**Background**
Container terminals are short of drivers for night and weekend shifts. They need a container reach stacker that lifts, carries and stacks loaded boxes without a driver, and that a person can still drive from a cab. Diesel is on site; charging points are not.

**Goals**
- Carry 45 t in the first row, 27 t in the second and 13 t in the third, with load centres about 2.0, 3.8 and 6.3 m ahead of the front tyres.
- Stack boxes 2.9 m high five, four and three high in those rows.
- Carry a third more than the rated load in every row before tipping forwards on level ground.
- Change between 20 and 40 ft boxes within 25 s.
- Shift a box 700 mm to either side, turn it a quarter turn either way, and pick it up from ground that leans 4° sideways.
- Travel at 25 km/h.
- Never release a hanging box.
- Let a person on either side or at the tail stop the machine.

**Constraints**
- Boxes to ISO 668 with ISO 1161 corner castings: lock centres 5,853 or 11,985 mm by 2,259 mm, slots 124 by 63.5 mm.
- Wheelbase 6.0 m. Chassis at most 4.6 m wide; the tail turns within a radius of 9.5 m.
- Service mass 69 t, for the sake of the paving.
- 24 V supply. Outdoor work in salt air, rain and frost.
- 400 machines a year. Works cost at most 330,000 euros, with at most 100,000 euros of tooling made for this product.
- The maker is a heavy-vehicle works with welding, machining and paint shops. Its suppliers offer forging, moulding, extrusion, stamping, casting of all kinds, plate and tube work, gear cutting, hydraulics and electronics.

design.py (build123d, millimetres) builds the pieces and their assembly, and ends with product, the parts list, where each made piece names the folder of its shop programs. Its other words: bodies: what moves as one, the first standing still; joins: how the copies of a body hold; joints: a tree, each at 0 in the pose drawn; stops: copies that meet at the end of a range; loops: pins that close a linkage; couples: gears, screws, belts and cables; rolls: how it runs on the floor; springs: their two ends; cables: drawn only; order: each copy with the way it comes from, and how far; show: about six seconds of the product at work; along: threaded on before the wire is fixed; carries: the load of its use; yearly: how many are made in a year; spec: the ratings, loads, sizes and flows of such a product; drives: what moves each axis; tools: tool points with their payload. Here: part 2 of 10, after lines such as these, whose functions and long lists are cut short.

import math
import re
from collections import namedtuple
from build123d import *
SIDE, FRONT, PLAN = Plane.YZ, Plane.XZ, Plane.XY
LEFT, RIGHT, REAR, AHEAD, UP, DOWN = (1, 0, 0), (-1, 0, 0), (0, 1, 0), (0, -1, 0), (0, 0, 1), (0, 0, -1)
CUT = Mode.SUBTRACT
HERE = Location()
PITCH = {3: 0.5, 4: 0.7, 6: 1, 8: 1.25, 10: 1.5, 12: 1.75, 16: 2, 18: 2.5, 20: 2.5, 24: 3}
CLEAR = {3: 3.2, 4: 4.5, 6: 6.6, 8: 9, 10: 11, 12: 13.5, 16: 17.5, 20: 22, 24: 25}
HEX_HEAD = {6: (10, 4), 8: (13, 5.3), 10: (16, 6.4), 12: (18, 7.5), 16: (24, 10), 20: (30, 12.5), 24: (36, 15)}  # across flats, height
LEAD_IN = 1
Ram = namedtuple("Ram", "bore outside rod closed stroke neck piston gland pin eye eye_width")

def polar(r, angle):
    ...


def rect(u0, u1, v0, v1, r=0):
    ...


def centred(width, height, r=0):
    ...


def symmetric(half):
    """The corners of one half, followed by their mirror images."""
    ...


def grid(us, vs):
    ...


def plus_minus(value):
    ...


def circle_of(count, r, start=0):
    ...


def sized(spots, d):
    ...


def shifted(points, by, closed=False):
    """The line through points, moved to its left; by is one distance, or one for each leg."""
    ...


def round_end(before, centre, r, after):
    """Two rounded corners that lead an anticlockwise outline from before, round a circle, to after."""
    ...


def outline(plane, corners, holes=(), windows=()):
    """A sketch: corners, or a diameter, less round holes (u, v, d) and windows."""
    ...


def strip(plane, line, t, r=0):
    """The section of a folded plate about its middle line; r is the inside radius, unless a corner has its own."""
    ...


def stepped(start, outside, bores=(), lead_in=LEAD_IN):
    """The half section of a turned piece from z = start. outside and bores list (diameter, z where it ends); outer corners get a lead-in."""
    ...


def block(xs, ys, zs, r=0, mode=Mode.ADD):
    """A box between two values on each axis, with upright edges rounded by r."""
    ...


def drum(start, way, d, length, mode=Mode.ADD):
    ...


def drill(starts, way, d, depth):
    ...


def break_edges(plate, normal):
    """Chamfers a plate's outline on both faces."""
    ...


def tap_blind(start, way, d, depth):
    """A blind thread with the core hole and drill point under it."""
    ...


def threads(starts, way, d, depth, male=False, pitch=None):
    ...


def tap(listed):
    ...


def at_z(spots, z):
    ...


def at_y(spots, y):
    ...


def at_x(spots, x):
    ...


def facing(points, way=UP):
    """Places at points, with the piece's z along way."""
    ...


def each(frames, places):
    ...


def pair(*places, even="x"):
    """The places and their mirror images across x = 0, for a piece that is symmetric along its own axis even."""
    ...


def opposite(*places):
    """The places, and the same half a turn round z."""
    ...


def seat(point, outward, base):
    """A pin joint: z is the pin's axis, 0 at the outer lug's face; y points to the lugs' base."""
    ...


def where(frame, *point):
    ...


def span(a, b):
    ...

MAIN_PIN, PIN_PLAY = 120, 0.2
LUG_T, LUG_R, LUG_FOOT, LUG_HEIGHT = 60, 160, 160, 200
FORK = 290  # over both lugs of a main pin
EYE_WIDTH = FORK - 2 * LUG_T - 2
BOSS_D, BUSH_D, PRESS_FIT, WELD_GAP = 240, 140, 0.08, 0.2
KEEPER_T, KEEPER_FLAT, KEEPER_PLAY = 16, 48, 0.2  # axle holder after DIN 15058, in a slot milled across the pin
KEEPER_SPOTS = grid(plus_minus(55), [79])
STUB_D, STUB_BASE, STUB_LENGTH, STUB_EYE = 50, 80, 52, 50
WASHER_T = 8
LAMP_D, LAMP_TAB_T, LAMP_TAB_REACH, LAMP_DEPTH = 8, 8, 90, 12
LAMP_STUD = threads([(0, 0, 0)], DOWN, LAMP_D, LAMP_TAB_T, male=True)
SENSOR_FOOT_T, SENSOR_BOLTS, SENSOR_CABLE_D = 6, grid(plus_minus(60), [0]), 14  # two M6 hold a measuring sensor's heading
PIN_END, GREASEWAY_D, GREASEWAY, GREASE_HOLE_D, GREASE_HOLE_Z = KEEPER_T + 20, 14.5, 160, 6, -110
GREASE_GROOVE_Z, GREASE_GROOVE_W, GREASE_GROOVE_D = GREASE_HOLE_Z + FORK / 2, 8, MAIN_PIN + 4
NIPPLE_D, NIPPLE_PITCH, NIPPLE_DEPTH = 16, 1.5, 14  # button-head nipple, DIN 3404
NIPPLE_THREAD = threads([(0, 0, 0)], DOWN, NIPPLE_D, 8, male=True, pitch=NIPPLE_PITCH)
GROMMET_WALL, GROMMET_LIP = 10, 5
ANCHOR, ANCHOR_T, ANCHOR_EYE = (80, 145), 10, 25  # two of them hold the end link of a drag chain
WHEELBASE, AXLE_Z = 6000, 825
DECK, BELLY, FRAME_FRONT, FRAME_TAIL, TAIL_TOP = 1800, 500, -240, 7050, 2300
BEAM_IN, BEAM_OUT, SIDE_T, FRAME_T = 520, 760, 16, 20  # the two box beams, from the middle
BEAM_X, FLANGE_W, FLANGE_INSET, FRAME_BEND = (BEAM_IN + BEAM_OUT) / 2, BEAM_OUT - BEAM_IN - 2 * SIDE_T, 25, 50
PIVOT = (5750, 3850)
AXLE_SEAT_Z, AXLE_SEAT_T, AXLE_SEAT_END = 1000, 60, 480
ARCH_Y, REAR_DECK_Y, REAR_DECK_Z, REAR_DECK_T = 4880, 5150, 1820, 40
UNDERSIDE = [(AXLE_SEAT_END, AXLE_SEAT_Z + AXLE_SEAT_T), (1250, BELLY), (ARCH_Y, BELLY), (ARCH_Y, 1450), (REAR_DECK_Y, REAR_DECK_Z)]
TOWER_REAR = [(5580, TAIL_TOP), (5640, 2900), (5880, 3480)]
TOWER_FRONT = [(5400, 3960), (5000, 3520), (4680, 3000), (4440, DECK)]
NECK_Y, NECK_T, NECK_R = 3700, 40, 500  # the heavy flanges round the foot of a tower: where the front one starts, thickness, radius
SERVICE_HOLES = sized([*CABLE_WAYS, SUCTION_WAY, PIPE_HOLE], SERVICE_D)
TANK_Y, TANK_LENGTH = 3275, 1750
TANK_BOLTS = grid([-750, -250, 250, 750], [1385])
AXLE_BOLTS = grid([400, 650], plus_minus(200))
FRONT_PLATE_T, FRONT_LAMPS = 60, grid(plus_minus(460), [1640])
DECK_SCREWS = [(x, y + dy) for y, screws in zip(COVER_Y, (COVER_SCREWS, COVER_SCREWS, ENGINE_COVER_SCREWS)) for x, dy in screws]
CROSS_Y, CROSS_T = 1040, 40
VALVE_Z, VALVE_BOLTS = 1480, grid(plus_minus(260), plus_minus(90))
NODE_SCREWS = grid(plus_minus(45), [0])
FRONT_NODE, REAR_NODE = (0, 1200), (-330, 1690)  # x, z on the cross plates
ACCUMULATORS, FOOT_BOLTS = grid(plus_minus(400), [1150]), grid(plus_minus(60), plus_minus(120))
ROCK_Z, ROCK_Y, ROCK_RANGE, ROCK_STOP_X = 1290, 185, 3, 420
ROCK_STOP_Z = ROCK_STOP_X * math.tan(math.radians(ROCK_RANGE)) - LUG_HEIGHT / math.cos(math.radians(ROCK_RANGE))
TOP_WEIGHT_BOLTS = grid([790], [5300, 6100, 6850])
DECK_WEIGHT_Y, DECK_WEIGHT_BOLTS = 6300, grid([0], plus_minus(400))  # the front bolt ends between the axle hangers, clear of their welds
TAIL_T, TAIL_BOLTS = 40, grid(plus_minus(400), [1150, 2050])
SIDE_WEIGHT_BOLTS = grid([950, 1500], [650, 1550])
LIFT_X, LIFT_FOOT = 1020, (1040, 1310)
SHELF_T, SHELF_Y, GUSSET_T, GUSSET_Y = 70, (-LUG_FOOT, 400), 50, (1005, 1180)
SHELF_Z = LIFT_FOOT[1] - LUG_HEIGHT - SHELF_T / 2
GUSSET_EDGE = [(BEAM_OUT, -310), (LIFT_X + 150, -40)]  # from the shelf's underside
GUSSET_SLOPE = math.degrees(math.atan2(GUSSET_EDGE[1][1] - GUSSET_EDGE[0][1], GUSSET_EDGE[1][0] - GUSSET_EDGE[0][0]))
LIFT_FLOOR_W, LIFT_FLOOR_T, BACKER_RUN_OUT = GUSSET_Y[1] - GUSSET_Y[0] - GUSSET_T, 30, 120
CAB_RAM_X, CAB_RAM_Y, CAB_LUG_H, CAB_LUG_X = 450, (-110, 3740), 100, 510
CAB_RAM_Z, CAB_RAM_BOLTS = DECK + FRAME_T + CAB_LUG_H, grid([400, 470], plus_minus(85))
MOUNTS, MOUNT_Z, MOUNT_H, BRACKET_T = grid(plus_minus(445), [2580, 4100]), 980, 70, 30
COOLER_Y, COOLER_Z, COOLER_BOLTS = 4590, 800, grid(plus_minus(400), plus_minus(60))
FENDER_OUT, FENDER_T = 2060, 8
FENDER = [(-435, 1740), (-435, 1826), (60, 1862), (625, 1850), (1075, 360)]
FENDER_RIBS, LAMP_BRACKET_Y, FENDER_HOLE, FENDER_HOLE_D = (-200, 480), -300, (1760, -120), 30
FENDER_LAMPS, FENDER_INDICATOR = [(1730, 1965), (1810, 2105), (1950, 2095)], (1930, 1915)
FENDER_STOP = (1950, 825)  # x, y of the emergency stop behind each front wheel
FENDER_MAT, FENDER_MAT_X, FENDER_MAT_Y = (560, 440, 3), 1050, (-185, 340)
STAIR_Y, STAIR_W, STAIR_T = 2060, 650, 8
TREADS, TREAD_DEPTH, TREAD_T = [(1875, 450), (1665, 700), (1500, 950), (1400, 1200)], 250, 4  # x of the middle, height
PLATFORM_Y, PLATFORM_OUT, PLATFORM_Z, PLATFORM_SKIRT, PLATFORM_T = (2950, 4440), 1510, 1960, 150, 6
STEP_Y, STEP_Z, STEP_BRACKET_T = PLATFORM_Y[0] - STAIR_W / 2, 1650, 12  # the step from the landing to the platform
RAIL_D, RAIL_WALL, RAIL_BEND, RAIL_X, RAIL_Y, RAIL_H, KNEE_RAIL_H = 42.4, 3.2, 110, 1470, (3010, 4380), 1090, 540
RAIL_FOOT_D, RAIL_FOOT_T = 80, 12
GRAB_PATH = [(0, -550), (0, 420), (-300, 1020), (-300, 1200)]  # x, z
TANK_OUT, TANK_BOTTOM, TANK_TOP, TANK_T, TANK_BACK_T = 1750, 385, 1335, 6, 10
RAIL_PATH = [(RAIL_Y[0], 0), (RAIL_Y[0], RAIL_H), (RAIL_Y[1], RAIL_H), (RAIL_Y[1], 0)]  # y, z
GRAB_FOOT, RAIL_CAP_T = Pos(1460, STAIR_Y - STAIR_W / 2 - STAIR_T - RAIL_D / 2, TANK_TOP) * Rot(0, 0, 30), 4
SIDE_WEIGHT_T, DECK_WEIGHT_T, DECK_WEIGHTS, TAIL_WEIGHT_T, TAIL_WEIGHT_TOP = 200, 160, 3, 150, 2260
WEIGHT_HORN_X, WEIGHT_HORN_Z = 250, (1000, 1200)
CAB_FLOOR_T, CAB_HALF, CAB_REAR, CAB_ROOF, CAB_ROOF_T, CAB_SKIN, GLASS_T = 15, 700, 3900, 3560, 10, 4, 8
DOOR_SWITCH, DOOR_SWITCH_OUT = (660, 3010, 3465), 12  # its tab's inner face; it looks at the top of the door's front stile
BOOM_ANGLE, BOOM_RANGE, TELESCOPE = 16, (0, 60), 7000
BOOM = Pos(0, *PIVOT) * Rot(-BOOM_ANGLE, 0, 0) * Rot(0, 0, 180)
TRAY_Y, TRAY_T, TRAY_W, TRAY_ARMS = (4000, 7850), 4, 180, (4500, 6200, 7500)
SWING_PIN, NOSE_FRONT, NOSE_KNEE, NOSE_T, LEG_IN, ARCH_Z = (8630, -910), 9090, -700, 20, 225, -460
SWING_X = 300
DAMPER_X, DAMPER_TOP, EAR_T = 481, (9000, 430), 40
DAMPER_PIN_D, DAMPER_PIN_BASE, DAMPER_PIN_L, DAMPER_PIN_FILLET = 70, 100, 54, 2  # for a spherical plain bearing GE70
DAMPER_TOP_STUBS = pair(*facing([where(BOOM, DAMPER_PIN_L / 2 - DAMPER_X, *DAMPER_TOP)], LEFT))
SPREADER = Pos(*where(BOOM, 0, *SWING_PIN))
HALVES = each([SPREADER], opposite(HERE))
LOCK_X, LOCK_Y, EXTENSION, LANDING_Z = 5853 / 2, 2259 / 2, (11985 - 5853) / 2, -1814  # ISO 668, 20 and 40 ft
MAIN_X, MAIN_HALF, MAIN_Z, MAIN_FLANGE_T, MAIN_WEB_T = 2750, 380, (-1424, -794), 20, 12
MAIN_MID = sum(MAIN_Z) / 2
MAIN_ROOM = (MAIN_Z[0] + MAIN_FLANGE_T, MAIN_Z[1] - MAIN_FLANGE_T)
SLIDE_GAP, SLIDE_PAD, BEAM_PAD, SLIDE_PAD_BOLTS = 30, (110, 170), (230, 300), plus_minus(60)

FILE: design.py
BEAM_SHIM_T, BEAM_PLAY, CRADLE_PLAY = 3, 1, 0.5  # shims of 1 to 6 take up what the welded boxes stray, and the pads' wear
SLIDE_PAD_T = SLIDE_GAP - BEAM_SHIM_T - BEAM_PLAY
ON_BEAM_SHIM = [Pos(0, 0, BEAM_SHIM_T)]
EXTENSION_W, EXTENSION_FLANGE_T, EXTENSION_WEB_T, EXTENSION_TAIL = 240, 40, 10, -2040
EXTENSION_Y = MAIN_HALF - MAIN_WEB_T - SLIDE_GAP - EXTENSION_W / 2
EXTENSION_HALF = (MAIN_ROOM[1] - MAIN_ROOM[0]) / 2 - SLIDE_GAP
MOUTH_X, TAIL_X = MAIN_X - BEAM_PAD[1] / 2, EXTENSION_TAIL + BEAM_PAD[1] / 2
STOP_W, STOP_L, STOP_FLANGE, STOP_FLANGE_T, STOP_BOLTS = 45, 70, (130, 90), 12, grid(plus_minus(48), [0])
DOG_W, DOG_L, DOG_T, DOG_X = 60, 100, 20, EXTENSION_TAIL + BEAM_PAD[1] + 10  # the front dog leaves room for its weld before the pad
STOP_X = (EXTENSION_TAIL - DOG_T - STOP_W / 2, DOG_X + DOG_W + EXTENSION + STOP_W / 2)
BEAM_DOUBLER, BEAM_DOUBLER_Y = (700, 40), (12, MAIN_HALF - 8)  # length, thickness; from the middle web to the side web
MAIN_COLLARS, MAIN_COLLAR_T, MAIN_COLLAR_RIM = (2510, -2510, -2735), 25, 50
NOTCH_X, SILL_W, MIDDLE_WEB_T, HOSE_WAY = MAIN_COLLARS[0] + MAIN_COLLAR_T / 2, MAIN_COLLARS[1] - MAIN_COLLARS[2] - MAIN_COLLAR_T, 15, (2180, MAIN_MID + 110)
SILL_PITCH = SILL_W + MAIN_COLLAR_T  # a sill lies on either side of each inner collar, and the lower pad and guide block lie so far inboard
CHAIN_WAY = (100, 80)  # width and height, through a mouth's diaphragm
HAND_HOLE_D, WEB_DOUBLER_X, WEB_DOUBLER_T = 270, (1480, 2420), 20
HAND_HOLES, HATCH_X, HATCH_BOLTS = grid([2180, 1720], [MAIN_MID + 10]), 1985, grid([-345, 0, 345], plus_minus(120))
SHIFT_BASE, SHIFT_EYE, SHIFT_Y, SHIFT_Z, SIDE_SHIFT = 1140, -2230, 580, -1372, 800
POST_D, POST_GUSSET, POST_GUSSET_T = 120, (200, 150), 30  # a post's pin takes a bearing GE70, as a damper's; the gusset's length and reach
SPROCKET_X, SPROCKET_TEETH, SPROCKET_R, CHAIN_OUT, MOTOR_SHELF_Z, MOTOR_SHELF_T = 2630, 15, 61, 74, -1058, 25  # chain 16B
SHELF_LEG, SHELF_LEG_WALL, SHELF_LEG_Y, MOTOR_PILOT = 180, 10, -180, 140
CHAIN_HALF, CHAIN_RAIL_GAP, CHAIN_RAIL_HALF, CHAIN_RAIL_T, CHAIN_RAIL_RAMP = 18, 2, 2450, 10, (80, 12)  # 36 over the pins, ISO 606; the lead-in is a length and a drop
RACK_MODULE, RACK_PINION, RACK_Z, RACK_W, RACK_GAPS = 6, 20, MAIN_MID - 95, 80, range(-167, 5)
RACK_R = RACK_MODULE * RACK_PINION / 2
RACK_GAP_X = [SPROCKET_X + k * math.pi * RACK_MODULE for k in RACK_GAPS]
MOTOR_BOLTS, GUARD_BOLTS, GUARD_T = grid(plus_minus(82), plus_minus(68)), grid([-360, -200], [MAIN_Z[1] + 25]), 8
END_HALF, END_T, END_Y, END_TOP, END_UNDER, CORNER_T = 100, 15, 1209, -1344, -1714, 10
GABLE = [(900, END_TOP), (350, -830), (80, -830), (-250, -1090), (-950, END_TOP)]
CORNER_BOLT_Y = 1080
FACING_T, GABLE_SEAM_Z, CORNER_SEAM_Y = 4, -1120, 920
END_RIB = (12, 30)  # stand, height
GUIDE_W, GUIDE_H, GUIDE_NOSE, GUIDE_NOSE_H, LOCK_D, LOCK_FLATS, CRANK_T = 148, 120, (108, 60), 38, 50, 44, 25  # the nose enters the 124 x 63.5 slot of an ISO 1161 casting
# A lock hangs on a spherical seat and swings 2 degrees each way, 5 at its nose and 6 to 8 at its head; a foam ring centres it
NOSE_R, NOSE_SUNK, NOSE_LEAD_IN, NOSE_BORE, NOSE_RELIEF, LOCK_FILLET = 20, 18, 2.5, LOCK_D + 0.3, 1.5, 3
NOSE_FLOAT, NOSE_RING_W, NOSE_RING_T, NOSE_RING_GRIP, GUIDE_BORE = 4, 8, 12, 0.2, LOCK_D + 10
NOSE_POCKETS = [(NOSE_RING_W, NOSE_RING_T), (NOSE_FLOAT, NOSE_SUNK + 2)]  # room round the nose, depth
LOCK_BEARING, LOCK_SPHERE, LOCK_SEAT_DEPTH = (LOCK_D, 80, 20), (37, 4.3), 16.5  # ISO 12240-2; the sphere's radius, and its centre over the top face
LANDING_Y, LANDING_LIFT, LANDING_FOOT, LANDING_D, LANDING_SPRING = 56, 20, 25, 16, (21, 55)
LANDING_BORES = [(LANDING_FOOT, 2 * LANDING_LIFT - 5), (LANDING_SPRING[0] + 1, LANDING_LIFT - 5 + LANDING_SPRING[1]), (LANDING_D + 0.5, GUIDE_H)]
COLLAR_D, COLLAR_NECK, COLLAR_H = 34, (22, 12), 24  # the landing collar
CRANK_D, CRANK_R, CRANK_PIN, CRANK_PIN_L, BAR_SLEEVE_D = 88, 55, 24, 80, 33
CRANK_LEVEL = GUIDE_H - LOCK_SEAT_DEPTH + LOCK_BEARING[2]
LOCK_THROW = 2 * polar(CRANK_R, 45)[0]
BAR_Z, BAR_T, BAR_X, BAR_LUG_Y, BAR_LUG_T = LANDING_Z + 212, 12, (13, 80), 100, 12
LOCK_RAM_X, LOCK_RAM_Z, LOCK_RAM_BOLTS = 47, LANDING_Z + 260, (-120, -20)
SENSOR_Z, SENSOR_GAP = LANDING_Z + GUIDE_H + LANDING_LIFT + (COLLAR_NECK[1] + COLLAR_H) / 2, 2
ENDS = each(HALVES, [Pos(LOCK_X, 0, 0)])
LOCKS = each(ENDS, [Pos(0, y, LANDING_Z) for y in plus_minus(LOCK_Y)])
GUIDES = each(ENDS, opposite(Pos(0, LOCK_Y, LANDING_Z)))
CAMERAS = each(ENDS, [Pos(-END_HALF - LAMP_TAB_REACH, -700, -1560) * Rot(0, 180, 0) * Rot(0, 0, -90)])


def slide_pad_ring(x, zs, y, way, set_back=0):
    """Pads under, over and beside an extension beam; way is 1 if they stand outward, and the lower one lies set_back behind x."""
    level = [Pos(at, EXTENSION_Y, z) * Rot(90 - 90 * way * up, 0, 0) * Rot(0, 0, 90) for at, z, up in zip((x - set_back, x), zs, (-1, 1))]
    return each(HALVES, level), each(HALVES, [Pos(x, y, MAIN_MID) * Rot(-90 * way, 0, 0) * Rot(0, 0, 90)])


BEAM_TAIL_PADS = slide_pad_ring(TAIL_X, (MAIN_MID - EXTENSION_HALF, MAIN_MID + EXTENSION_HALF), EXTENSION_Y + EXTENSION_W / 2, 1)
BEAM_MOUTH_PADS = slide_pad_ring(MOUTH_X, MAIN_ROOM, MAIN_HALF - MAIN_WEB_T, -1, SILL_PITCH)
# On its inner side an extension beam is guided at its flanges' edges: by pads on its tail that run along two strips, and by pads on two blocks
# at the mouth
EDGE_Y = EXTENSION_Y - EXTENSION_W / 2
EDGE_PAD, EDGE_SCREWS, EDGE_SCREW_SEAT, EDGE_THREAD = (EXTENSION_FLANGE_T, 300), plus_minus(100), 13, 22
GUIDE_FACE, GUIDE_HEIGHT, GUIDE_STRIP_X, GUIDE_STRIP_T = EDGE_Y - SLIDE_GAP, SLIDE_GAP + EXTENSION_FLANGE_T, (-2100, 1400), 20
GUIDE_BLOCK_X, GUIDE_BLOCK_W, GUIDE_BOLTS = 2340, 50, grid([-130, 0, 130], [0])
GUIDE_BLOCKS = each(HALVES, [Pos(GUIDE_BLOCK_X - set_back, GUIDE_FACE - GUIDE_BLOCK_W / 2, z) * Rot(0, turn, 0)
    for z, turn, set_back in zip(MAIN_ROOM, (0, 180), (SILL_PITCH, 0))])
BLOCK_PAD = Pos(0, GUIDE_BLOCK_W / 2, SLIDE_GAP + EXTENSION_FLANGE_T / 2) * Rot(-90, 0, 0) * Rot(0, 0, 90)
EDGE_PADS = each(HALVES, [Pos(TAIL_X, EDGE_Y, MAIN_MID + z) * Rot(90, 0, 0) * Rot(0, 0, 90) for z in plus_minus(EXTENSION_FLANGE_T / 2 - EXTENSION_HALF)])
EDGE_PADS += each(GUIDE_BLOCKS, [BLOCK_PAD])
SHELF, IDLER = SPREADER * Pos(SPROCKET_X, 0, MOTOR_SHELF_Z), HALVES[1] * Pos(SPROCKET_X, 0, MAIN_Z[1])
SHIFT_STUBS = [each(HALVES, facing([(x, DAMPER_PIN_L / 2 - SHIFT_Y, SHIFT_Z)], AHEAD)) for x in (SHIFT_BASE, SHIFT_EYE)]
SHIFT_WASHERS = each(SHIFT_STUBS[0] + SHIFT_STUBS[1], [Pos(0, 0, DAMPER_PIN_L)])
STOPS = [each(HALVES, [Pos(x, EXTENSION_Y, MAIN_Z[0] - STOP_FLANGE_T)]) for x in STOP_X]
DOGS = each(HALVES, [Pos(EXTENSION_TAIL, EXTENSION_Y, MAIN_MID - EXTENSION_HALF + DOG_W / 2 - DOG_T) * Rot(0, 90, 0),
    Pos(DOG_X + DOG_W / 2, EXTENSION_Y, MAIN_MID - EXTENSION_HALF)])
BEAM_CHAIN, BEAM_CHAIN_X, BEAM_CHAIN_R, BEAM_CHAIN_SPACER = (100, 60, 8), (-2190, -240, -1980), 150, 18  # as CAB_CHAIN
BEAM_CHAIN_Z = [MAIN_ROOM[0] + ANCHOR[1] - ANCHOR_EYE + rise for rise in (0, 2 * BEAM_CHAIN_R)]
TROUGH_X, TROUGH_W, TROUGH_H, ANCHOR_X = (-2250, 1400), 118, 70, BEAM_CHAIN_X[0] + 30
TROUGH_Z = BEAM_CHAIN_Z[0] - BEAM_CHAIN[1] / 2 - 0.5 - TRAY_T
GLIDE_X, GLIDE_H = TROUGH_X[1] - 40, TROUGH_Z - (MAIN_MID - EXTENSION_HALF + EXTENSION_FLANGE_T) - 0.5
GLIDE_STUD = threads([(0, 0, 0)], DOWN, 8, TRAY_T, male=True)
BEAM_CHAIN_Y = EXTENSION_Y + EXTENSION_W / 2 - EXTENSION_WEB_T - BEAM_CHAIN_SPACER - BEAM_CHAIN[0] / 2
BEAM_CHAIN_BOLTS = grid([BEAM_CHAIN_X[2] + 30, BEAM_CHAIN_X[2] + 90], [BEAM_CHAIN_Z[1]])
BEAM_CHAIN_THREADS = threads(at_y(BEAM_CHAIN_BOLTS, BEAM_CHAIN[0] / 2 + BEAM_CHAIN_SPACER), AHEAD, 8, BEAM_CHAIN[2])
BEAM_ANCHORS = each(HALVES, [seat((ANCHOR_X, BEAM_CHAIN_Y + y, MAIN_ROOM[0]), REAR, UP) for y in plus_minus((TROUGH_W + ANCHOR_T) / 2)])
BEAM_INCLINOMETER, CARRIER_INCLINOMETER = (2150, -200), (400, -1000)  # tilt and swing

# ---- Carrier and tilt frames

CARRIER_TOP, CARRIER_TOP_T, CARRIER_BOTTOM, CARRIER_T = -545, 30, -1604, 20
CARRIER_IN, CARRIER_HALF, RIB_W, RIB_T = MAIN_HALF + SLIDE_GAP, (800, 1060), 70, 30
CARRIER_OUT, CARRIER_ROOF = CARRIER_IN + CARRIER_T, CARRIER_TOP - CARRIER_TOP_T
WALL_PADS = [(side * x, z) for side in (1, -1) for x, z in ((620, -885), (720, -1190))]
TILT_X, TILT_Z, TILT, TILT_D, TILT_PLAY, TILT_T = 890, -1530, 5, 80, 0.2, 25
TILT_BUSH_D, TILT_BOSS_D, TILT_BOSS_L, TILT_SEAT_R, TILT_LOBE = 90, 110, 50, TILT_D / 2 + 1, 115
TILT_STOP_X, TILT_STOP_T, TILT_STOP_HOLE = 780, 40, (-200, CARRIER_ROOF - 20)
TILT_STOP_Z = TILT_Z + (MAIN_Z[1] - TILT_Z) / math.cos(math.radians(TILT)) + (TILT_STOP_X + TILT_X) * math.tan(math.radians(TILT))
TILT_END = CARRIER_IN + TILT_BOSS_L + 1
TILT_THREADS = threads([(0, -TILT_END, 0)], REAR, 20, 40) + threads([(0, TILT_END, 0)], AHEAD, 20, 40)
CRADLE_PAD, CRADLE_PAD_BOLTS, CRADLE_PAD_Y, CRADLE_T = (110, 300), plus_minus(115), 325, 30
CRADLE_END, CRADLE_LOW, SHIFT_LUG_T = CARRIER_HALF[1] + 15, TILT_Z - 85, 100
SHIFT_LUG_R, BRIDGE_Z, BRIDGE_X = 75, MAIN_Z[0] - SLIDE_GAP, (TILT_X - CRADLE_PAD[1] / 2, SHIFT_BASE + 100)
BRIDGE_DOUBLER_HALF, BRIDGE_DOUBLER_T = 160, 20  # it passes between the extension stops
BRIDGE_NOTCH = (80, 30)  # width and depth, over a tilt boss
DOUBLER_NOTCH = (60, 70, 25)  # width, depth and radius: a guide bolt's head runs into it at full side shift
SPREADER_VALVE, SPREADER_NODE, CARRIER_HOSES = (0, -1000), (-330, -1000), (0, -654)
CARRIER_HOLE_D = 125
RING_TOP, RING_SEAT_Z, RING_TEETH, PINION_TEETH, RING_MODULE = -365, -465, 128, 17, 10
RING_BOLT_R, RACE_D = 590, (1110, 930)  # the bores of the outer and the inner race
RING_SEAT = (1220, 1000)  # no wider than the table on which it is faced
SEAT_PILOT, SEAT_PLAY = 5, 0.4  # a seat is faced down by this much after welding, round a pilot for its race
RING_BOLTS = circle_of(48, RING_BOLT_R, 3.75)
CARRIER_LAMP_SPOTS = at_z(grid(plus_minus(790), plus_minus(480)), CARRIER_TOP + LAMP_TAB_REACH)
CARRIER_LAMPS = [SPREADER * Pos(*spot) * Rot(90, 0, 0) for spot in CARRIER_LAMP_SPOTS]
RIB_LEAN = math.degrees(math.atan2(CARRIER_HALF[1] - CARRIER_HALF[0], CARRIER_ROOF - CARRIER_BOTTOM))
WALL_PAD_PLACES = each(HALVES, [Pos(x, -CARRIER_IN, z) * Rot(-90, 0, 0) for x, z in WALL_PADS])
CRADLE_HALF = CARRIER_IN - 2 - TILT_T
CRADLE_PADS = [SPREADER * Pos(x, y, BRIDGE_Z) * Rot(0, 0, 90) for x, y in grid(plus_minus(TILT_X), plus_minus(CRADLE_PAD_Y))]
TILT_SHAFTS = [SPREADER * Pos(x, 0, TILT_Z) for x in plus_minus(TILT_X)]
TILT_BOSSES = [shaft * Pos(0, way * y, 0) * Rot(90, 0, 0) for shaft, y in zip(TILT_SHAFTS, (CARRIER_IN + TILT_BOSS_L / 2, CRADLE_HALF + TILT_T - TILT_BOSS_L / 2))
    for way in (-1, 1)]
SHAFT_WASHERS = each(TILT_SHAFTS, opposite(*facing([(0, TILT_END + TILT_T, 0)], REAR)))
SHIFT_RAM = Ram(bore=125, outside=140, rod=90, closed=SHIFT_BASE - SHIFT_EYE - SIDE_SHIFT, stroke=2 * SIDE_SHIFT, neck=140, piston=500, gland=100, pin=DAMPER_PIN_D,
    eye=140, eye_width=STUB_EYE)
SHIFT_UNIT = "hydraulic cylinder 125/90 x 1600, 20 MPa, with holding valve, CAN stroke sensor and greased spherical plain bearings GE70"
SHIFT_EYES = [[where(half, x, -SHIFT_Y, SHIFT_Z) for x in (SHIFT_BASE, SHIFT_EYE)] for half in HALVES]
SPREADER_VALVES = [SPREADER * Pos(SPREADER_VALVE[0], CARRIER_OUT, SPREADER_VALVE[1]) * Rot(-90, 0, 0)]
SPREADER_NODES = [SPREADER * Pos(SPREADER_NODE[0], CARRIER_OUT, SPREADER_NODE[1]) * Rot(-90, 0, 0)]
SPREADER_INCLINOMETERS = each([SPREADER], [Pos(*BEAM_INCLINOMETER, MAIN_Z[1]), Pos(*at_y([CARRIER_INCLINOMETER], CARRIER_OUT)[0]) * Rot(-90, 0, 0)])

# ---- Extension beams, end beams and twistlocks

BEAM_END, END_CABLE_WAY = LOCK_X - END_HALF, (-300, LOCK_RAM_Z + 60)
LOCK_THREAD, LOCK_PITCH, LOCK_NUT_H, LOCK_WASHER, LOCK_WASHER_T = 42, 3, 42, 72, 10
LOCK_NUT_THREAD = threads([(0, 0, 0)], UP, LOCK_THREAD, LOCK_NUT_H, pitch=LOCK_PITCH)
CRANK_PIN_THREAD = threads([(0, 0, 18)], DOWN, 16, 38, male=True)
LOCK_RAM_THREADS = threads([(END_T - END_HALF, y, LOCK_RAM_Z) for y in LOCK_RAM_BOLTS], LEFT, 10, 25)
LOCK_ROD_THREADS = threads([(LOCK_RAM_X, BAR_LUG_Y, LOCK_RAM_Z)], AHEAD, 10, 20)
SWITCH_PITCH, SWITCH_OUT, SWITCH_NUT_H = 1, 18, 4  # M12 x 1 to IEC 60947-5-2
SWITCH_THREAD = threads([(0, 0, SWITCH_OUT)], DOWN, 12, SWITCH_OUT + END_HALF - COLLAR_D / 2 - SENSOR_GAP, male=True, pitch=SWITCH_PITCH)
SWITCH_NUT_THREAD = threads([(0, 0, 0)], UP, 12, SWITCH_NUT_H, pitch=SWITCH_PITCH)
DOOR_SWITCH_THREAD = threads([(0, 0, DOOR_SWITCH_OUT)], DOWN, 12, DOOR_SWITCH_OUT + CAB_HALF - SENSOR_GAP - DOOR_SWITCH[0], male=True, pitch=SWITCH_PITCH)
SWITCH_SPOTS = grid(plus_minus(LOCK_Y - LANDING_Y), [SENSOR_Z])
SWITCHES = each(ENDS, facing(at_x(SWITCH_SPOTS, -END_HALF), RIGHT))
NOSES = each(GUIDES, [Pos(0, 0, NOSE_SUNK) * Rot(180, 0, 0)])
BEAM_HOSE_Z, END_WEB_Y = MAIN_MID - 150, plus_minus((EXTENSION_W - EXTENSION_WEB_T) / 2)
LANDINGS = each(GUIDES, [Pos(0, -LANDING_Y, 0)])
LOCK_HEAD, LOCK_TIP = (104, 56), -96  # passes the slot of an ISO 1161 casting, and turns under its top of 28.5
NECK_FILLET = 3.5  # the thread runs out on a plain neck, without a relief
LOCK_NECK, LOCK_TOP = CRANK_LEVEL + CRANK_T - NECK_FILLET - 0.5, CRANK_LEVEL + CRANK_T + LOCK_WASHER_T + LOCK_NUT_H + 5
CRANKS = each(LOCKS, [Pos(0, 0, CRANK_LEVEL) * Rot(0, 0, -45)])
CRANK_PINS = each(CRANKS, [Pos(CRANK_R, 0, CRANK_T)])
LOCK_RAM_FLOOR = -150
CORNERS = each(ENDS, opposite(HERE))
EXTENSION_UNIT = "hydraulic motor with brake, encoder, planetary gearbox, sprocket 16B and case-hardened pinion module 6, 1600 N m"
IDLER_UNIT = "flange bearing unit with eccentric take-up, shaft, sprocket 16B and case-hardened pinion module 6"
LOCK_BEARING_UNIT = "angular contact spherical plain bearing GE50-SX, 50x80x20, greased"

# ---- Rotator

YOKE_TOP, YOKE_T, YOKE_R, YOKE_LUG_R, YOKE_LUG_FOOT = -290, 50, 690, 175, 220
YOKE_BOLTS = [(x, y) for x, y in circle_of(48, 510, 3.75) if not (350 < abs(x) < 475 and y > -YOKE_LUG_FOOT - 35)]  # all that lugs and horns leave free
YOKE_SEAT, YOKE_SEAT_T = (RACE_D[0] - 10, 880), 15
RACE_TOP = YOKE_TOP - YOKE_T - YOKE_SEAT_T
RACE_THREADS = threads(at_z(YOKE_BOLTS, RACE_TOP), DOWN, 24, 55)
RING_UNIT = "sealed slewing bearing, ball circle 1110, 128 teeth module 10"
SLEW_MOTOR, SLEW_RATIO, SLEW_EFFICIENCY = 80, 24, 0.82  # cm3 a turn; two planetary stages; of motor and gears together
SLEW_SHAFT, SLEW_SUN, SLEW_ROTOR = (80, 150), (32, 360), (70, 400)  # diameter and top of the output shaft, the sun's shaft and the motor's rotor
SLEW_UNIT = f"slewing drive: hydraulic motor {SLEW_MOTOR} cm3, brake, planetary gearbox {SLEW_RATIO}:1, solenoid and holding valves, absolute encoder, 4700 N m"
DAMPER_UNIT = "hydraulic damping cylinder 100/45 with throttle, shock valves 10 MPa, end cushions, make-up port and greased spherical plain bearings GE70"
SLEW_DRIVES = [Rot(0, 0, -90 + k * 360 / RING_TEETH) * Pos((RING_TEETH + PINION_TEETH) * RING_MODULE / 2, 0, YOKE_TOP) for k in plus_minus(6)]
SLEW_BOLTS = circle_of(6, 122, 30)
DAMPER_FOOT, HORN_X = (470, -100), SWING_X + FORK / 2 - LUG_T
DAMPER_EYES = [(where(BOOM, -x, *DAMPER_TOP), where(SPREADER, x, *DAMPER_FOOT)) for x in plus_minus(DAMPER_X)]


def damper_length(angle):
    rise = (DAMPER_TOP[0] - SWING_PIN[0], DAMPER_TOP[1] - SWING_PIN[1])
    ahead, up = polar(math.hypot(*rise), angle + math.degrees(math.atan2(rise[1], rise[0])))
    return span((-ahead, up), DAMPER_FOOT)


SWAY = 16  # degrees from plumb that the dampers leave free at both ends of the boom's range; a slewed box at full side shift hangs at 15
SWING_RANGE = (BOOM_RANGE[0] - SWAY, BOOM_RANGE[1] + SWAY)

DAMPER_RAM = Ram(bore=100, outside=120, rod=45, closed=damper_length(SWING_RANGE[1]), stroke=damper_length(SWING_RANGE[0]) - damper_length(SWING_RANGE[1]),
    neck=90, piston=80, gland=80, pin=DAMPER_PIN_D, eye=140, eye_width=STUB_EYE)
RACE_Z = (RING_TOP + RING_SEAT_Z) / 2
DAMPER_FOOT_STUBS = pair(*facing([where(SPREADER, DAMPER_X - DAMPER_PIN_L / 2, *DAMPER_FOOT)], LEFT))
DAMPER_WASHERS = each(DAMPER_TOP_STUBS + DAMPER_FOOT_STUBS, [Pos(0, 0, DAMPER_PIN_L)])


def make_bolt(d, length):
    """Hexagon bolt ISO 4017, class 10.9."""
    flats, height = HEX_HEAD[d]
    with BuildPart() as part:
        extrude(outline(PLAN, circle_of(6, flats / math.sqrt(3))), height, dir=UP)
        drum((0, 0, 0), DOWN, d, length)
    return part.part


# ---- Standard joints


def pin_lug(half, height, r):
    """Carries a main pin, with two threads for its keeper; the bore is milled after cutting."""
    foot = [(half, height), (-half, height)]
    extrude(outline(PLAN, [*foot, *round_end(foot[1], (0, 0), r, foot[0])], [(0, 0, MAIN_PIN), *sized(KEEPER_SPOTS, 16)]), LUG_T, dir=DOWN)


def make_pin_lug():
    with BuildPart() as part:
        pin_lug(LUG_FOOT, LUG_HEIGHT, LUG_R)
    return part.part


def make_pin_boss():
    """Welded into a tower plate."""
    with BuildPart() as part:
        revolve(stepped(-LUG_T, [(BOSS_D, 0)], [(MAIN_PIN, 0)]), Axis.Z)
        drill(at_z(KEEPER_SPOTS, 0), DOWN, 16, LUG_T)
    return part.part


def make_eye_sleeve():
    with BuildPart() as part:
        revolve(stepped(-EYE_WIDTH / 2, [(BOSS_D, EYE_WIDTH / 2)], [(BUSH_D, EYE_WIDTH / 2)]), Axis.Z)
    return part.part


def make_eye_bush():
    """Pressed in, and captive between the lugs. Either way round, one of its grooves meets the pin's grease hole."""
    with BuildPart() as part:
        revolve(stepped(-EYE_WIDTH / 2, [(BUSH_D + PRESS_FIT, EYE_WIDTH / 2)], [(MAIN_PIN, EYE_WIDTH / 2)]), Axis.Z)
        drill([(0, 0, z - GREASE_GROOVE_W / 2) for z in plus_minus(GREASE_GROOVE_Z)], UP, GREASE_GROOVE_D, GREASE_GROOVE_W)
    return part.part


def make_main_pin():
    """Quenched and tempered bar. The keeper in its slot holds it endwise and against turning. Grease leaves by a hole in the neutral plane."""
    floor = PIN_END - GREASEWAY
    with BuildPart() as part:
        revolve(stepped(-FORK - 8, [(MAIN_PIN - PIN_PLAY, PIN_END)]), Axis.Z)
        block(plus_minus(MAIN_PIN / 2), (KEEPER_FLAT, MAIN_PIN), (-KEEPER_PLAY, KEEPER_T + KEEPER_PLAY), mode=CUT)
        drill([(0, 0, PIN_END)], DOWN, NIPPLE_D, NIPPLE_DEPTH)
        revolve(outline(FRONT, [(0, PIN_END), (GREASEWAY_D / 2, PIN_END), (GREASEWAY_D / 2, floor), (0, floor - 0.3 * GREASEWAY_D)]), Axis.Z, mode=CUT)
        drill([(0, 0, GREASE_HOLE_Z)], RIGHT, GREASE_HOLE_D, MAIN_PIN / 2)
    return part.part


def make_grease_nipple():
    with BuildPart() as part:
        extrude(outline(PLAN, circle_of(6, 12.7)), 6, dir=UP)
        revolve(stepped(6, [(13, 9), (22, 13)], lead_in=0.5), Axis.Z)
        tap(NIPPLE_THREAD)
    return part.part


def grommet(hole, t):
    """Lines a hole in a plate that stands on z = 0."""
    rim, bore = hole + min(GROMMET_LIP, 0.12 * hole), max(hole - 2 * GROMMET_WALL, 0.6 * hole)
    revolve(stepped(-GROMMET_LIP, [(rim, 0), (hole, t), (rim, t + GROMMET_LIP)], [(bore, t + GROMMET_LIP)], 0.5), Axis.Z)


def make_keeper():
    with BuildPart() as part:
        extrude(outline(PLAN, rect(-85, 85, KEEPER_FLAT + KEEPER_PLAY, 109, 8), sized(KEEPER_SPOTS, CLEAR[16])), KEEPER_T, dir=UP)
    return part.part


def make_stub_pin():
    """Welded into a plate; carries a small cylinder's eye. z = 0 is its shoulder."""
    with BuildPart() as part:
        revolve(stepped(-70, [(STUB_BASE, 0), (STUB_D - PIN_PLAY, STUB_LENGTH)]), Axis.Z)
        tap_blind((0, 0, STUB_LENGTH), DOWN, 16, 32)
    return part.part


def eye_pin(d, length):
    """The pin of a spherical plain bearing GE70, on a base of this size. z = 0 is its shoulder."""
    base, r, end = d / 2, (DAMPER_PIN_D - 0.06) / 2, DAMPER_PIN_L
    corners = [(0, -length), (base - LEAD_IN, -length), (base, LEAD_IN - length), (base, -LEAD_IN), (base - LEAD_IN, 0), (r, 0, DAMPER_PIN_FILLET),
        (r, end - LEAD_IN), (r - LEAD_IN, end), (0, end)]
    revolve(outline(FRONT, corners), Axis.Z)
    tap_blind((0, 0, end), DOWN, 16, 32)


def make_end_washer():
    with BuildPart() as part:
        extrude(outline(PLAN, STUB_BASE, [(0, 0, CLEAR[16])]), WASHER_T, dir=UP)
    return part.part


def make_work_lamp():
    with BuildPart() as part:
        revolve(outline(FRONT, [(0, 0), (35, 0), (62, 35, 15), (62, 70, 8), (0, 80)]), Axis.Z)
        tap(LAMP_STUD)
    return part.part


def make_indicator():
    with BuildPart() as part:
        revolve(outline(FRONT, [(0, 0), (50, 0), (50, 60, 25), (0, 66)]), Axis.Z)
        tap(LAMP_STUD)
    return part.part


def make_lamp_tab():
    with BuildPart() as part:
        extrude(outline(PLAN, [(-35, -LAMP_TAB_REACH), (35, -LAMP_TAB_REACH), (35, 35, 30), (-35, 35, 30)], [(0, 0, LAMP_D)]), LAMP_TAB_T, dir=DOWN)
    return part.part


def sensor_foot(bolts=SENSOR_BOLTS):
    extrude(outline(PLAN, centred(2 * bolts[0][0] + 20, 50, 10), sized(bolts, CLEAR[6])), SENSOR_FOOT_T, dir=UP)


def sensor_holes(u, v, bolts=SENSOR_BOLTS):
    return [(u + du, v + dv) for du, dv in bolts]


def make_sensor_tab():
    # Carries a lidar or a camera, whose cable passes the middle hole
    corners = [(-75, -LAMP_TAB_REACH), (75, -LAMP_TAB_REACH), (75, 50, 20), (-75, 50, 20)]
    with BuildPart() as part:
        extrude(outline(PLAN, corners, [(0, 0, SENSOR_CABLE_D), *sized(SENSOR_BOLTS, 6)]), LAMP_TAB_T, dir=DOWN)
    return part.part


def make_chain_anchor():
    # The studs of a drag chain's end link snap into one of its eyes
    width, length = ANCHOR
    with BuildPart() as part:
        extrude(outline(PLAN, [(-width / 2, 0), (width / 2, 0), (width / 2, length, 20), (-width / 2, length, 20)], sized(grid([0], [ANCHOR_EYE, length - ANCHOR_EYE]), 14)),
            ANCHOR_T / 2, both=True)
    return part.part


def chain_loop(plane, section, ends, levels):
    """A drag chain as it lies: from its fixed end along the lower level, round the bend and back to its moving end."""
    (width, height, wall), (fixed, bend, moving), (low, high) = section, ends, levels
    line, r = [(fixed, low), (bend, low), (bend, high), (moving, high)], (high - low - height) / 2
    extrude(strip(plane, line, height, r), width / 2, both=True)
    extrude(strip(plane, line, height - 2 * wall, r + wall), width / 2 - wall, both=True, mode=CUT)


# ---- Frame


def side_plate_corners():
    top = round_end(TOWER_REAR[-1], PIVOT, 190, TOWER_FRONT[0])
    return [(FRAME_FRONT, UNDERSIDE[0][1]), *UNDERSIDE[:3], (*UNDERSIDE[3], NECK_R), UNDERSIDE[4], (FRAME_TAIL, REAR_DECK_Z), (FRAME_TAIL, TAIL_TOP),
        *[(*c, 150) for c in TOWER_REAR], *top, *[(*c, 300) for c in TOWER_FRONT[:-1]], (*TOWER_FRONT[-1], NECK_R), (FRAME_FRONT, DECK)]


def make_inner_side_plate():
    """One cut from the front plate to the tail, with the tower."""
    with BuildPart() as part:
        extrude(outline(SIDE, side_plate_corners(), [(*PIVOT, BOSS_D + WELD_GAP), *SERVICE_HOLES]), SIDE_T / 2, both=True)
        break_edges(part, Axis.X)
    return part.part


def make_axle_seat():
    with BuildPart() as part:
        extrude(outline(PLAN, rect(330, BEAM_OUT, FRAME_FRONT, AXLE_SEAT_END), sized(AXLE_BOLTS, 24)), AXLE_SEAT_T / 2, both=True)
    return part.part


def make_front_plate():
    """Arched over the differential, with two lashing holes."""
    corners = [*symmetric([(190, 980), (BEAM_OUT - 60, 980, 50), (BEAM_OUT, 1080, 50), (BEAM_OUT, DECK)])]
    with BuildPart() as part:
        extrude(outline(FRONT, corners, [(0, AXLE_Z - 15, 550), *sized(grid(plus_minus(635), [1240]), 110)]), FRONT_PLATE_T / 2, both=True)
        drill(at_y(FRONT_LAMPS, -FRONT_PLATE_T / 2), REAR, LAMP_D, LAMP_DEPTH)
        drill(at_y(FRONT_LAMPS, -FRONT_PLATE_T / 2), REAR, LAMP_D - PITCH[LAMP_D], FRONT_PLATE_T)
    return part.part


def make_cross_plate():
    """Ties the beams between the lift cylinders, and carries the main valve."""
    holes = [(0, 880, 320), *sized(grid(plus_minus(420), [1640]), 120), *sized([(x, VALVE_Z + z) for x, z in VALVE_BOLTS], 16)]
    holes += sized([(FRONT_NODE[0] + x, FRONT_NODE[1]) for x, _ in NODE_SCREWS], 6) + sized([(a + x, b + z) for a, b in ACCUMULATORS for x, z in FOOT_BOLTS],
        12)
    with BuildPart() as part:
        extrude(outline(FRONT, rect(-BEAM_IN, BEAM_IN, 660, DECK - 20), holes), CROSS_T / 2, both=True)
    return part.part


def make_rear_cross_plate():
    """The cooling air leaves through its window."""
    holes = [(330, REAR_NODE[1], 100), (0, REAR_NODE[1], LAMP_D), *sized([(REAR_NODE[0] + x, REAR_NODE[1]) for x, _ in NODE_SCREWS], 6)]
    with BuildPart() as part:
        extrude(outline(FRONT, rect(-BEAM_IN, BEAM_IN, BELLY + 20, DECK), holes, [rect(-420, 420, 800, 1560, 120)]), CROSS_T / 2, both=True)
    return part.part


def make_rear_deck():
    holes = sized([(side * x, y) for side in (1, -1) for x, y in TOP_WEIGHT_BOLTS], CLEAR[20]) + sized([(x, DECK_WEIGHT_Y + y) for x, y in DECK_WEIGHT_BOLTS],
        24)
    with BuildPart() as part:
        extrude(outline(PLAN, rect(-900, 900, REAR_DECK_Y, FRAME_TAIL), holes), REAR_DECK_T / 2, both=True)
    return part.part


def make_tower_tie():
    """Joins the towers behind the cab."""
    with BuildPart() as part:
        extrude(outline(FRONT, symmetric([(BEAM_IN, 0), (BEAM_IN, 1450), (200, 1000, 200)])), FRAME_T / 2, both=True)
    return part.part


def make_top_flange():
    holes = sized([(x - BEAM_X, y) for x, y in DECK_SCREWS if x > 0], 10)
    with BuildPart() as part:
        extrude(outline(PLAN, rect(-FLANGE_W / 2, FLANGE_W / 2, FRAME_FRONT, NECK_Y), holes), FRAME_T / 2, both=True)
    return part.part


def make_belly_flange():
    with BuildPart() as part:
        extrude(strip(SIDE, shifted(UNDERSIDE[:3], FLANGE_INSET), FRAME_T, FRAME_BEND), FLANGE_W / 2, both=True)
    return part.part


def make_arch_flange():
    """Takes the thrust of the tower's foot from the belly flange up to the rear deck."""
    line = [(ARCH_Y, BELLY + FLANGE_INSET + FRAME_T / 2), *UNDERSIDE[3:]]
    with BuildPart() as part:
        extrude(strip(SIDE, shifted(line, [FLANGE_INSET, NECK_T / 2]), NECK_T, NECK_R), FLANGE_W / 2, both=True)
    return part.part


def make_tower_front_flange():
    """Runs unbroken down the tower and round its foot into the deck, where it is butt-welded to the top flange."""
    line = [(5320, 3872), *TOWER_FRONT[1:], (NECK_Y, DECK)]
    with BuildPart() as part:
        extrude(strip(SIDE, shifted(line, [*3 * [FLANGE_INSET], NECK_T / 2]), NECK_T, NECK_R), FLANGE_W / 2, both=True)
    return part.part


def make_tower_rear_flange():
    with BuildPart() as part:
        extrude(strip(SIDE, shifted(TOWER_REAR, FLANGE_INSET), FRAME_T, FRAME_BEND), FLANGE_W / 2, both=True)
    return part.part


def make_tail_flange():
    with BuildPart() as part:
        extrude(outline(PLAN, rect(-FLANGE_W / 2, FLANGE_W / 2, TOWER_REAR[0][0], FRAME_TAIL)), FRAME_T / 2, both=True)
    return part.part


def diaphragm(y):
    """Carries a lift gusset on through the box beam, from flange to flange. It is halved over the shelf's backer."""
    (y0, z0), (y1, z1) = shifted(UNDERSIDE[:2], FLANGE_INSET + FRAME_T / 2)
    foot, half = z0 + (z1 - z0) * (y - GUSSET_T / 2 - y0) / (y1 - y0), FLANGE_W / 2
    low, high = (SHELF_Z + z for z in plus_minus(-(SHELF_T + WELD_GAP) / 2))
    corners = [(-half, foot), (half, foot), (half, low), (0, low), (0, high), (half, high), (half, DECK - FRAME_T), (-half, DECK - FRAME_T)]
    extrude(outline(FRONT, corners), GUSSET_T / 2, both=True)


def make_diaphragm():
    with BuildPart() as part:
        diaphragm(GUSSET_Y[0])
    return part.part


def make_rear_diaphragm():
    with BuildPart() as part:
        diaphragm(GUSSET_Y[1])
    return part.part


def make_shelf_backer():
    # Carries a lift shelf on through the box beam, and runs out beyond both its ends
    front, rear = LIFT_FOOT[0] + SHELF_Y[0] - BACKER_RUN_OUT, LIFT_FOOT[0] + SHELF_Y[1] + BACKER_RUN_OUT
    half, slot = FLANGE_W / 2, (GUSSET_T + WELD_GAP) / 2
    slots = [corner for y in GUSSET_Y[::-1] for corner in ((-half, y + slot), (0, y + slot), (0, y - slot), (-half, y - slot))]
    with BuildPart() as part:
        extrude(outline(PLAN, [(-half, front), (half, front), (half, rear), (-half, rear), *slots]), SHELF_T / 2, both=True)
    return part.part


def make_outer_side_plate():
    holes = [(*PIVOT, BOSS_D + WELD_GAP), *SERVICE_HOLES, *sized([(TANK_Y + y, z) for y, z in TANK_BOLTS], 16)]
    with BuildPart() as part:
        extrude(outline(SIDE, side_plate_corners(), holes), SIDE_T / 2, both=True)
        break_edges(part, Axis.X)
    return part.part


def make_tail_plate():
    with BuildPart() as part:
        extrude(outline(FRONT, symmetric([(500, 1000), (BEAM_OUT, 1600), (BEAM_OUT, TAIL_TOP)]), sized(TAIL_BOLTS, 24)), TAIL_T / 2, both=True)
    return part.part


def make_axle_hanger():
    """The steer axle meets its lower corners at the ends of its rocking."""
    top = REAR_DECK_Z - REAR_DECK_T - ROCK_Z
    with BuildPart() as part:
        extrude(outline(FRONT, symmetric([(ROCK_STOP_X, ROCK_STOP_Z), (ROCK_STOP_X + 180, top)]), [(0, 0, BOSS_D + WELD_GAP)]), LUG_T / 2, both=True)
    return part.part


def make_lift_shelf():
    with BuildPart() as part:
        extrude(outline(PLAN, [(BEAM_OUT, SHELF_Y[0]), (LIFT_X + 160, SHELF_Y[0], 10), (LIFT_X + 160, 200, 40), (BEAM_OUT, SHELF_Y[1])]), SHELF_T / 2, both=True)
    return part.part


def make_lift_gusset():
    with BuildPart() as part:
        extrude(outline(FRONT, [(BEAM_OUT, 0), *GUSSET_EDGE, (GUSSET_EDGE[1][0], 0)]), GUSSET_T / 2, both=True)
    return part.part


def make_lift_floor():
    # Flat bar, mitred to the side plate. It closes two gussets and their shelf to a box, which takes the twist of the leaning cylinder
    mitre, length = LIFT_FLOOR_T * math.tan(math.radians(GUSSET_SLOPE)), span(*GUSSET_EDGE)
    with BuildPart() as part:
        extrude(outline(FRONT, [(0, 0), (length, 0), (length, LIFT_FLOOR_T), (mitre, LIFT_FLOOR_T)]), LIFT_FLOOR_W / 2, both=True)
    return part.part


def make_mount_bracket():
    reach = BEAM_IN - MOUNTS[0][0]
    with BuildPart() as part:
        extrude(outline(PLAN, [(reach, -130), (reach, 130), (-70, 70, 30), (-70, -70, 30)], [(0, 0, CLEAR[16])]), BRACKET_T / 2, both=True)
    return part.part


def make_cooler_bearer():
    with BuildPart() as part:
        extrude(outline(PLAN, centred(2 * BEAM_IN, 240), sized(COOLER_BOLTS, CLEAR[12])), FRAME_T / 2, both=True)
    return part.part


def make_front_deck():
    with BuildPart() as part:
        extrude(outline(PLAN, rect(-BEAM_IN, BEAM_IN, FRAME_FRONT, 0), sized([(x, CAB_RAM_Y[0] + y) for x, y in CAB_RAM_BOLTS], 12)), FRAME_T / 2, both=True)
    return part.part


def make_lashing_lug():
    with BuildPart() as part:
        extrude(outline(SIDE, [(0, -90), (0, 60), (-90, 60, 35), (-90, -20, 35)], [(-48, 15, 40)]), FRAME_T / 2, both=True)
    return part.part


def make_weight_bracket():
    """Carries a side weight, and is the rear wheel's mudguard."""
    with BuildPart() as part:
        extrude(outline(FRONT, [(BEAM_OUT, BELLY), (1715, BELLY), (1780, DECK - 20), (BEAM_OUT, DECK - 20)], sized(SIDE_WEIGHT_BOLTS, 24)), TAIL_T / 2,
            both=True)
    return part.part


def make_weight_seat():
    # Carries the outer wall of a top weight, level with the rear deck
    with BuildPart() as part:
        extrude(outline(PLAN, [(BEAM_OUT, 0), (1780, 0), (1780, 160, 20), (BEAM_OUT, 160)]), REAR_DECK_T / 2, both=True)
    return part.part


def make_weight_horn():
    # The tail weights hang on two of them
    (low, high), reach = WEIGHT_HORN_Z, 2 * TAIL_WEIGHT_T - 10
    with BuildPart() as part:
        extrude(outline(SIDE, [(0, low), (reach, high - 100, 20), (reach, high, 10), (0, high)]), LUG_T / 2, both=True)
    return part.part


# ---- Fenders, stairs, platform and lockers


def on_fender(y):
    """A place on the fender's middle line, with z square to the plate."""
    (y0, z0), (y1, z1) = next(leg for leg in zip(FENDER[1:], FENDER[2:]) if y < leg[1][0])
    return Pos(0, y, z0 + (z1 - z0) * (y - y0) / (y1 - y0)) * Rot(math.degrees(math.atan2(z1 - z0, y1 - y0)), 0, 0)


def make_fender_rib():
    with BuildPart() as part:
        extrude(outline(FRONT, [(BEAM_OUT, 0), (BEAM_OUT, -220), (FENDER_OUT, -35), (FENDER_OUT, 0)]), FENDER_T / 2, both=True)
    return part.part


def make_fender():
    with BuildPart() as part:
        extrude(strip(SIDE, FENDER, FENDER_T, 20), (FENDER_OUT - BEAM_OUT) / 2, both=True)
        for (out, y), d in ((FENDER_HOLE, FENDER_HOLE_D), (FENDER_STOP, LAMP_D)):
            drill([where(on_fender(y), x, 0, FENDER_T) for x in plus_minus(out - (FENDER_OUT + BEAM_OUT) / 2)], -on_fender(y).z_axis.direction, d, 2 * FENDER_T)
    return part.part


def make_fender_skirt():
    edge = shifted(FENDER, FENDER_T / 2)
    lower = [(FENDER[-1][0] - 50, edge[-1][1]), (610, 1715, 100), (150, 1795, 900), (edge[0][0], 1760)]
    with BuildPart() as part:
        extrude(outline(SIDE, [(*edge[1], 28), edge[2], (*edge[3], 28), edge[4], *lower]), FENDER_T / 2, both=True)
    return part.part


def make_fender_mat():
    with BuildPart() as part:
        extrude(outline(PLAN, centred(*FENDER_MAT[:2], 15)), FENDER_MAT[2], dir=UP)
    return part.part


def make_lamp_bracket():
    foot = on_fender(LAMP_BRACKET_Y + LAMP_TAB_T / 2).position.Z + FENDER_T / 2
    corners = [(1700, foot), (1990, foot), (1990, 2130, 30), (1780, 2140, 30), (1690, 1980, 30)]
    with BuildPart() as part:
        extrude(outline(FRONT, corners, sized([*FENDER_LAMPS, FENDER_INDICATOR], LAMP_D)), LAMP_TAB_T / 2, both=True)
    return part.part


def make_stair_cheek():
    corners = [(BEAM_OUT, BELLY + 20), (1500, TANK_BOTTOM), (2010, TANK_BOTTOM, 15), (2010, 470, 15), (1800, 720), (1630, 970), (1530, TANK_TOP, 40),
        (BEAM_OUT, TANK_TOP)]
    with BuildPart() as part:
        extrude(outline(FRONT, corners), STAIR_T / 2, both=True)
    return part.part


def make_stair_back():
    """Closes the stair well, and is its landing."""
    top = TANK_TOP - TREAD_T / 2
    with BuildPart() as part:
        extrude(strip(FRONT, [(BEAM_OUT, top), (1260, top), (1260, 950), (1620, 420)], TREAD_T, 10), STAIR_W / 2, both=True)
    return part.part


def make_tread():
    edge = (TREAD_DEPTH - TREAD_T) / 2
    with BuildPart() as part:
        extrude(strip(FRONT, symmetric([(edge, -50), (edge, -TREAD_T / 2)]), TREAD_T, 8), STAIR_W / 2, both=True)
        drill(at_z(grid([-60, 0, 60], range(-270, 271, 90)), 0), DOWN, 30, TREAD_T)
    return part.part


def make_step_bracket():
    top, lip, nose = STEP_Z - TREAD_T, BEAM_OUT + 15, BEAM_OUT + TREAD_DEPTH - 15
    with BuildPart() as part:
        extrude(outline(FRONT, [(BEAM_OUT, top - 200), (nose, top - 25), (nose, top), (lip, top), (lip, top - 50), (BEAM_OUT, top - 50)]), STEP_BRACKET_T / 2, both=True)
    return part.part


def make_platform():
    (front, rear), top = PLATFORM_Y, PLATFORM_Z - PLATFORM_T / 2
    line = [(front, PLATFORM_Z - PLATFORM_SKIRT), (front, top), (rear, top), (rear, PLATFORM_Z - PLATFORM_SKIRT)]
    with BuildPart() as part:
        extrude(strip(SIDE, line, PLATFORM_T, 14), (PLATFORM_OUT - BEAM_OUT) / 2, both=True)
    return part.part


def make_platform_arm():
    with BuildPart() as part:
        extrude(outline(FRONT, [(BEAM_OUT, 0), (BEAM_OUT, -400), (PLATFORM_OUT, -110), (PLATFORM_OUT, 0)]), FRAME_T / 2, both=True)
    return part.part


def make_platform_skirt():
    (front, rear), low = PLATFORM_Y, PLATFORM_Z - PLATFORM_SKIRT
    with BuildPart() as part:
        extrude(outline(SIDE, [(front - 3, low), (rear + 3, low), (rear + 3, PLATFORM_Z, 20), (front - 3, PLATFORM_Z, 20)]), PLATFORM_T / 2, both=True)
    return part.part


def make_rail_foot():
    with BuildPart() as part:
        extrude(outline(PLAN, RAIL_FOOT_D), RAIL_FOOT_T, dir=UP)
    return part.part


def make_handrail():
    with BuildPart() as part:
        with BuildLine(SIDE) as path:
            FilletPolyline(*RAIL_PATH, radius=RAIL_BEND)
        sweep(outline(PLAN.shift_origin((0, RAIL_Y[0], 0)), RAIL_D, [(0, 0, RAIL_D - 2 * RAIL_WALL)]), path.line)
    return part.part


def make_knee_rail():
    with BuildPart() as part:
        extrude(outline(FRONT, RAIL_D, [(0, 0, RAIL_D - 2 * RAIL_WALL)]), (RAIL_Y[1] - RAIL_Y[0] - RAIL_D) / 2, both=True)
    return part.part


def make_grab_rail():
    """Its lower part is welded along the stair cheek."""
    with BuildPart() as part:
        with BuildLine(FRONT) as path:
            FilletPolyline(*GRAB_PATH, radius=RAIL_BEND)
        sweep(outline(PLAN.offset(GRAB_PATH[0][1]), RAIL_D, [(0, 0, RAIL_D - 2 * RAIL_WALL)]), path.line)
    return part.part


def make_rail_cap():
    with BuildPart() as part:
        extrude(outline(PLAN, RAIL_D), RAIL_CAP_T, dir=UP)
    return part.part
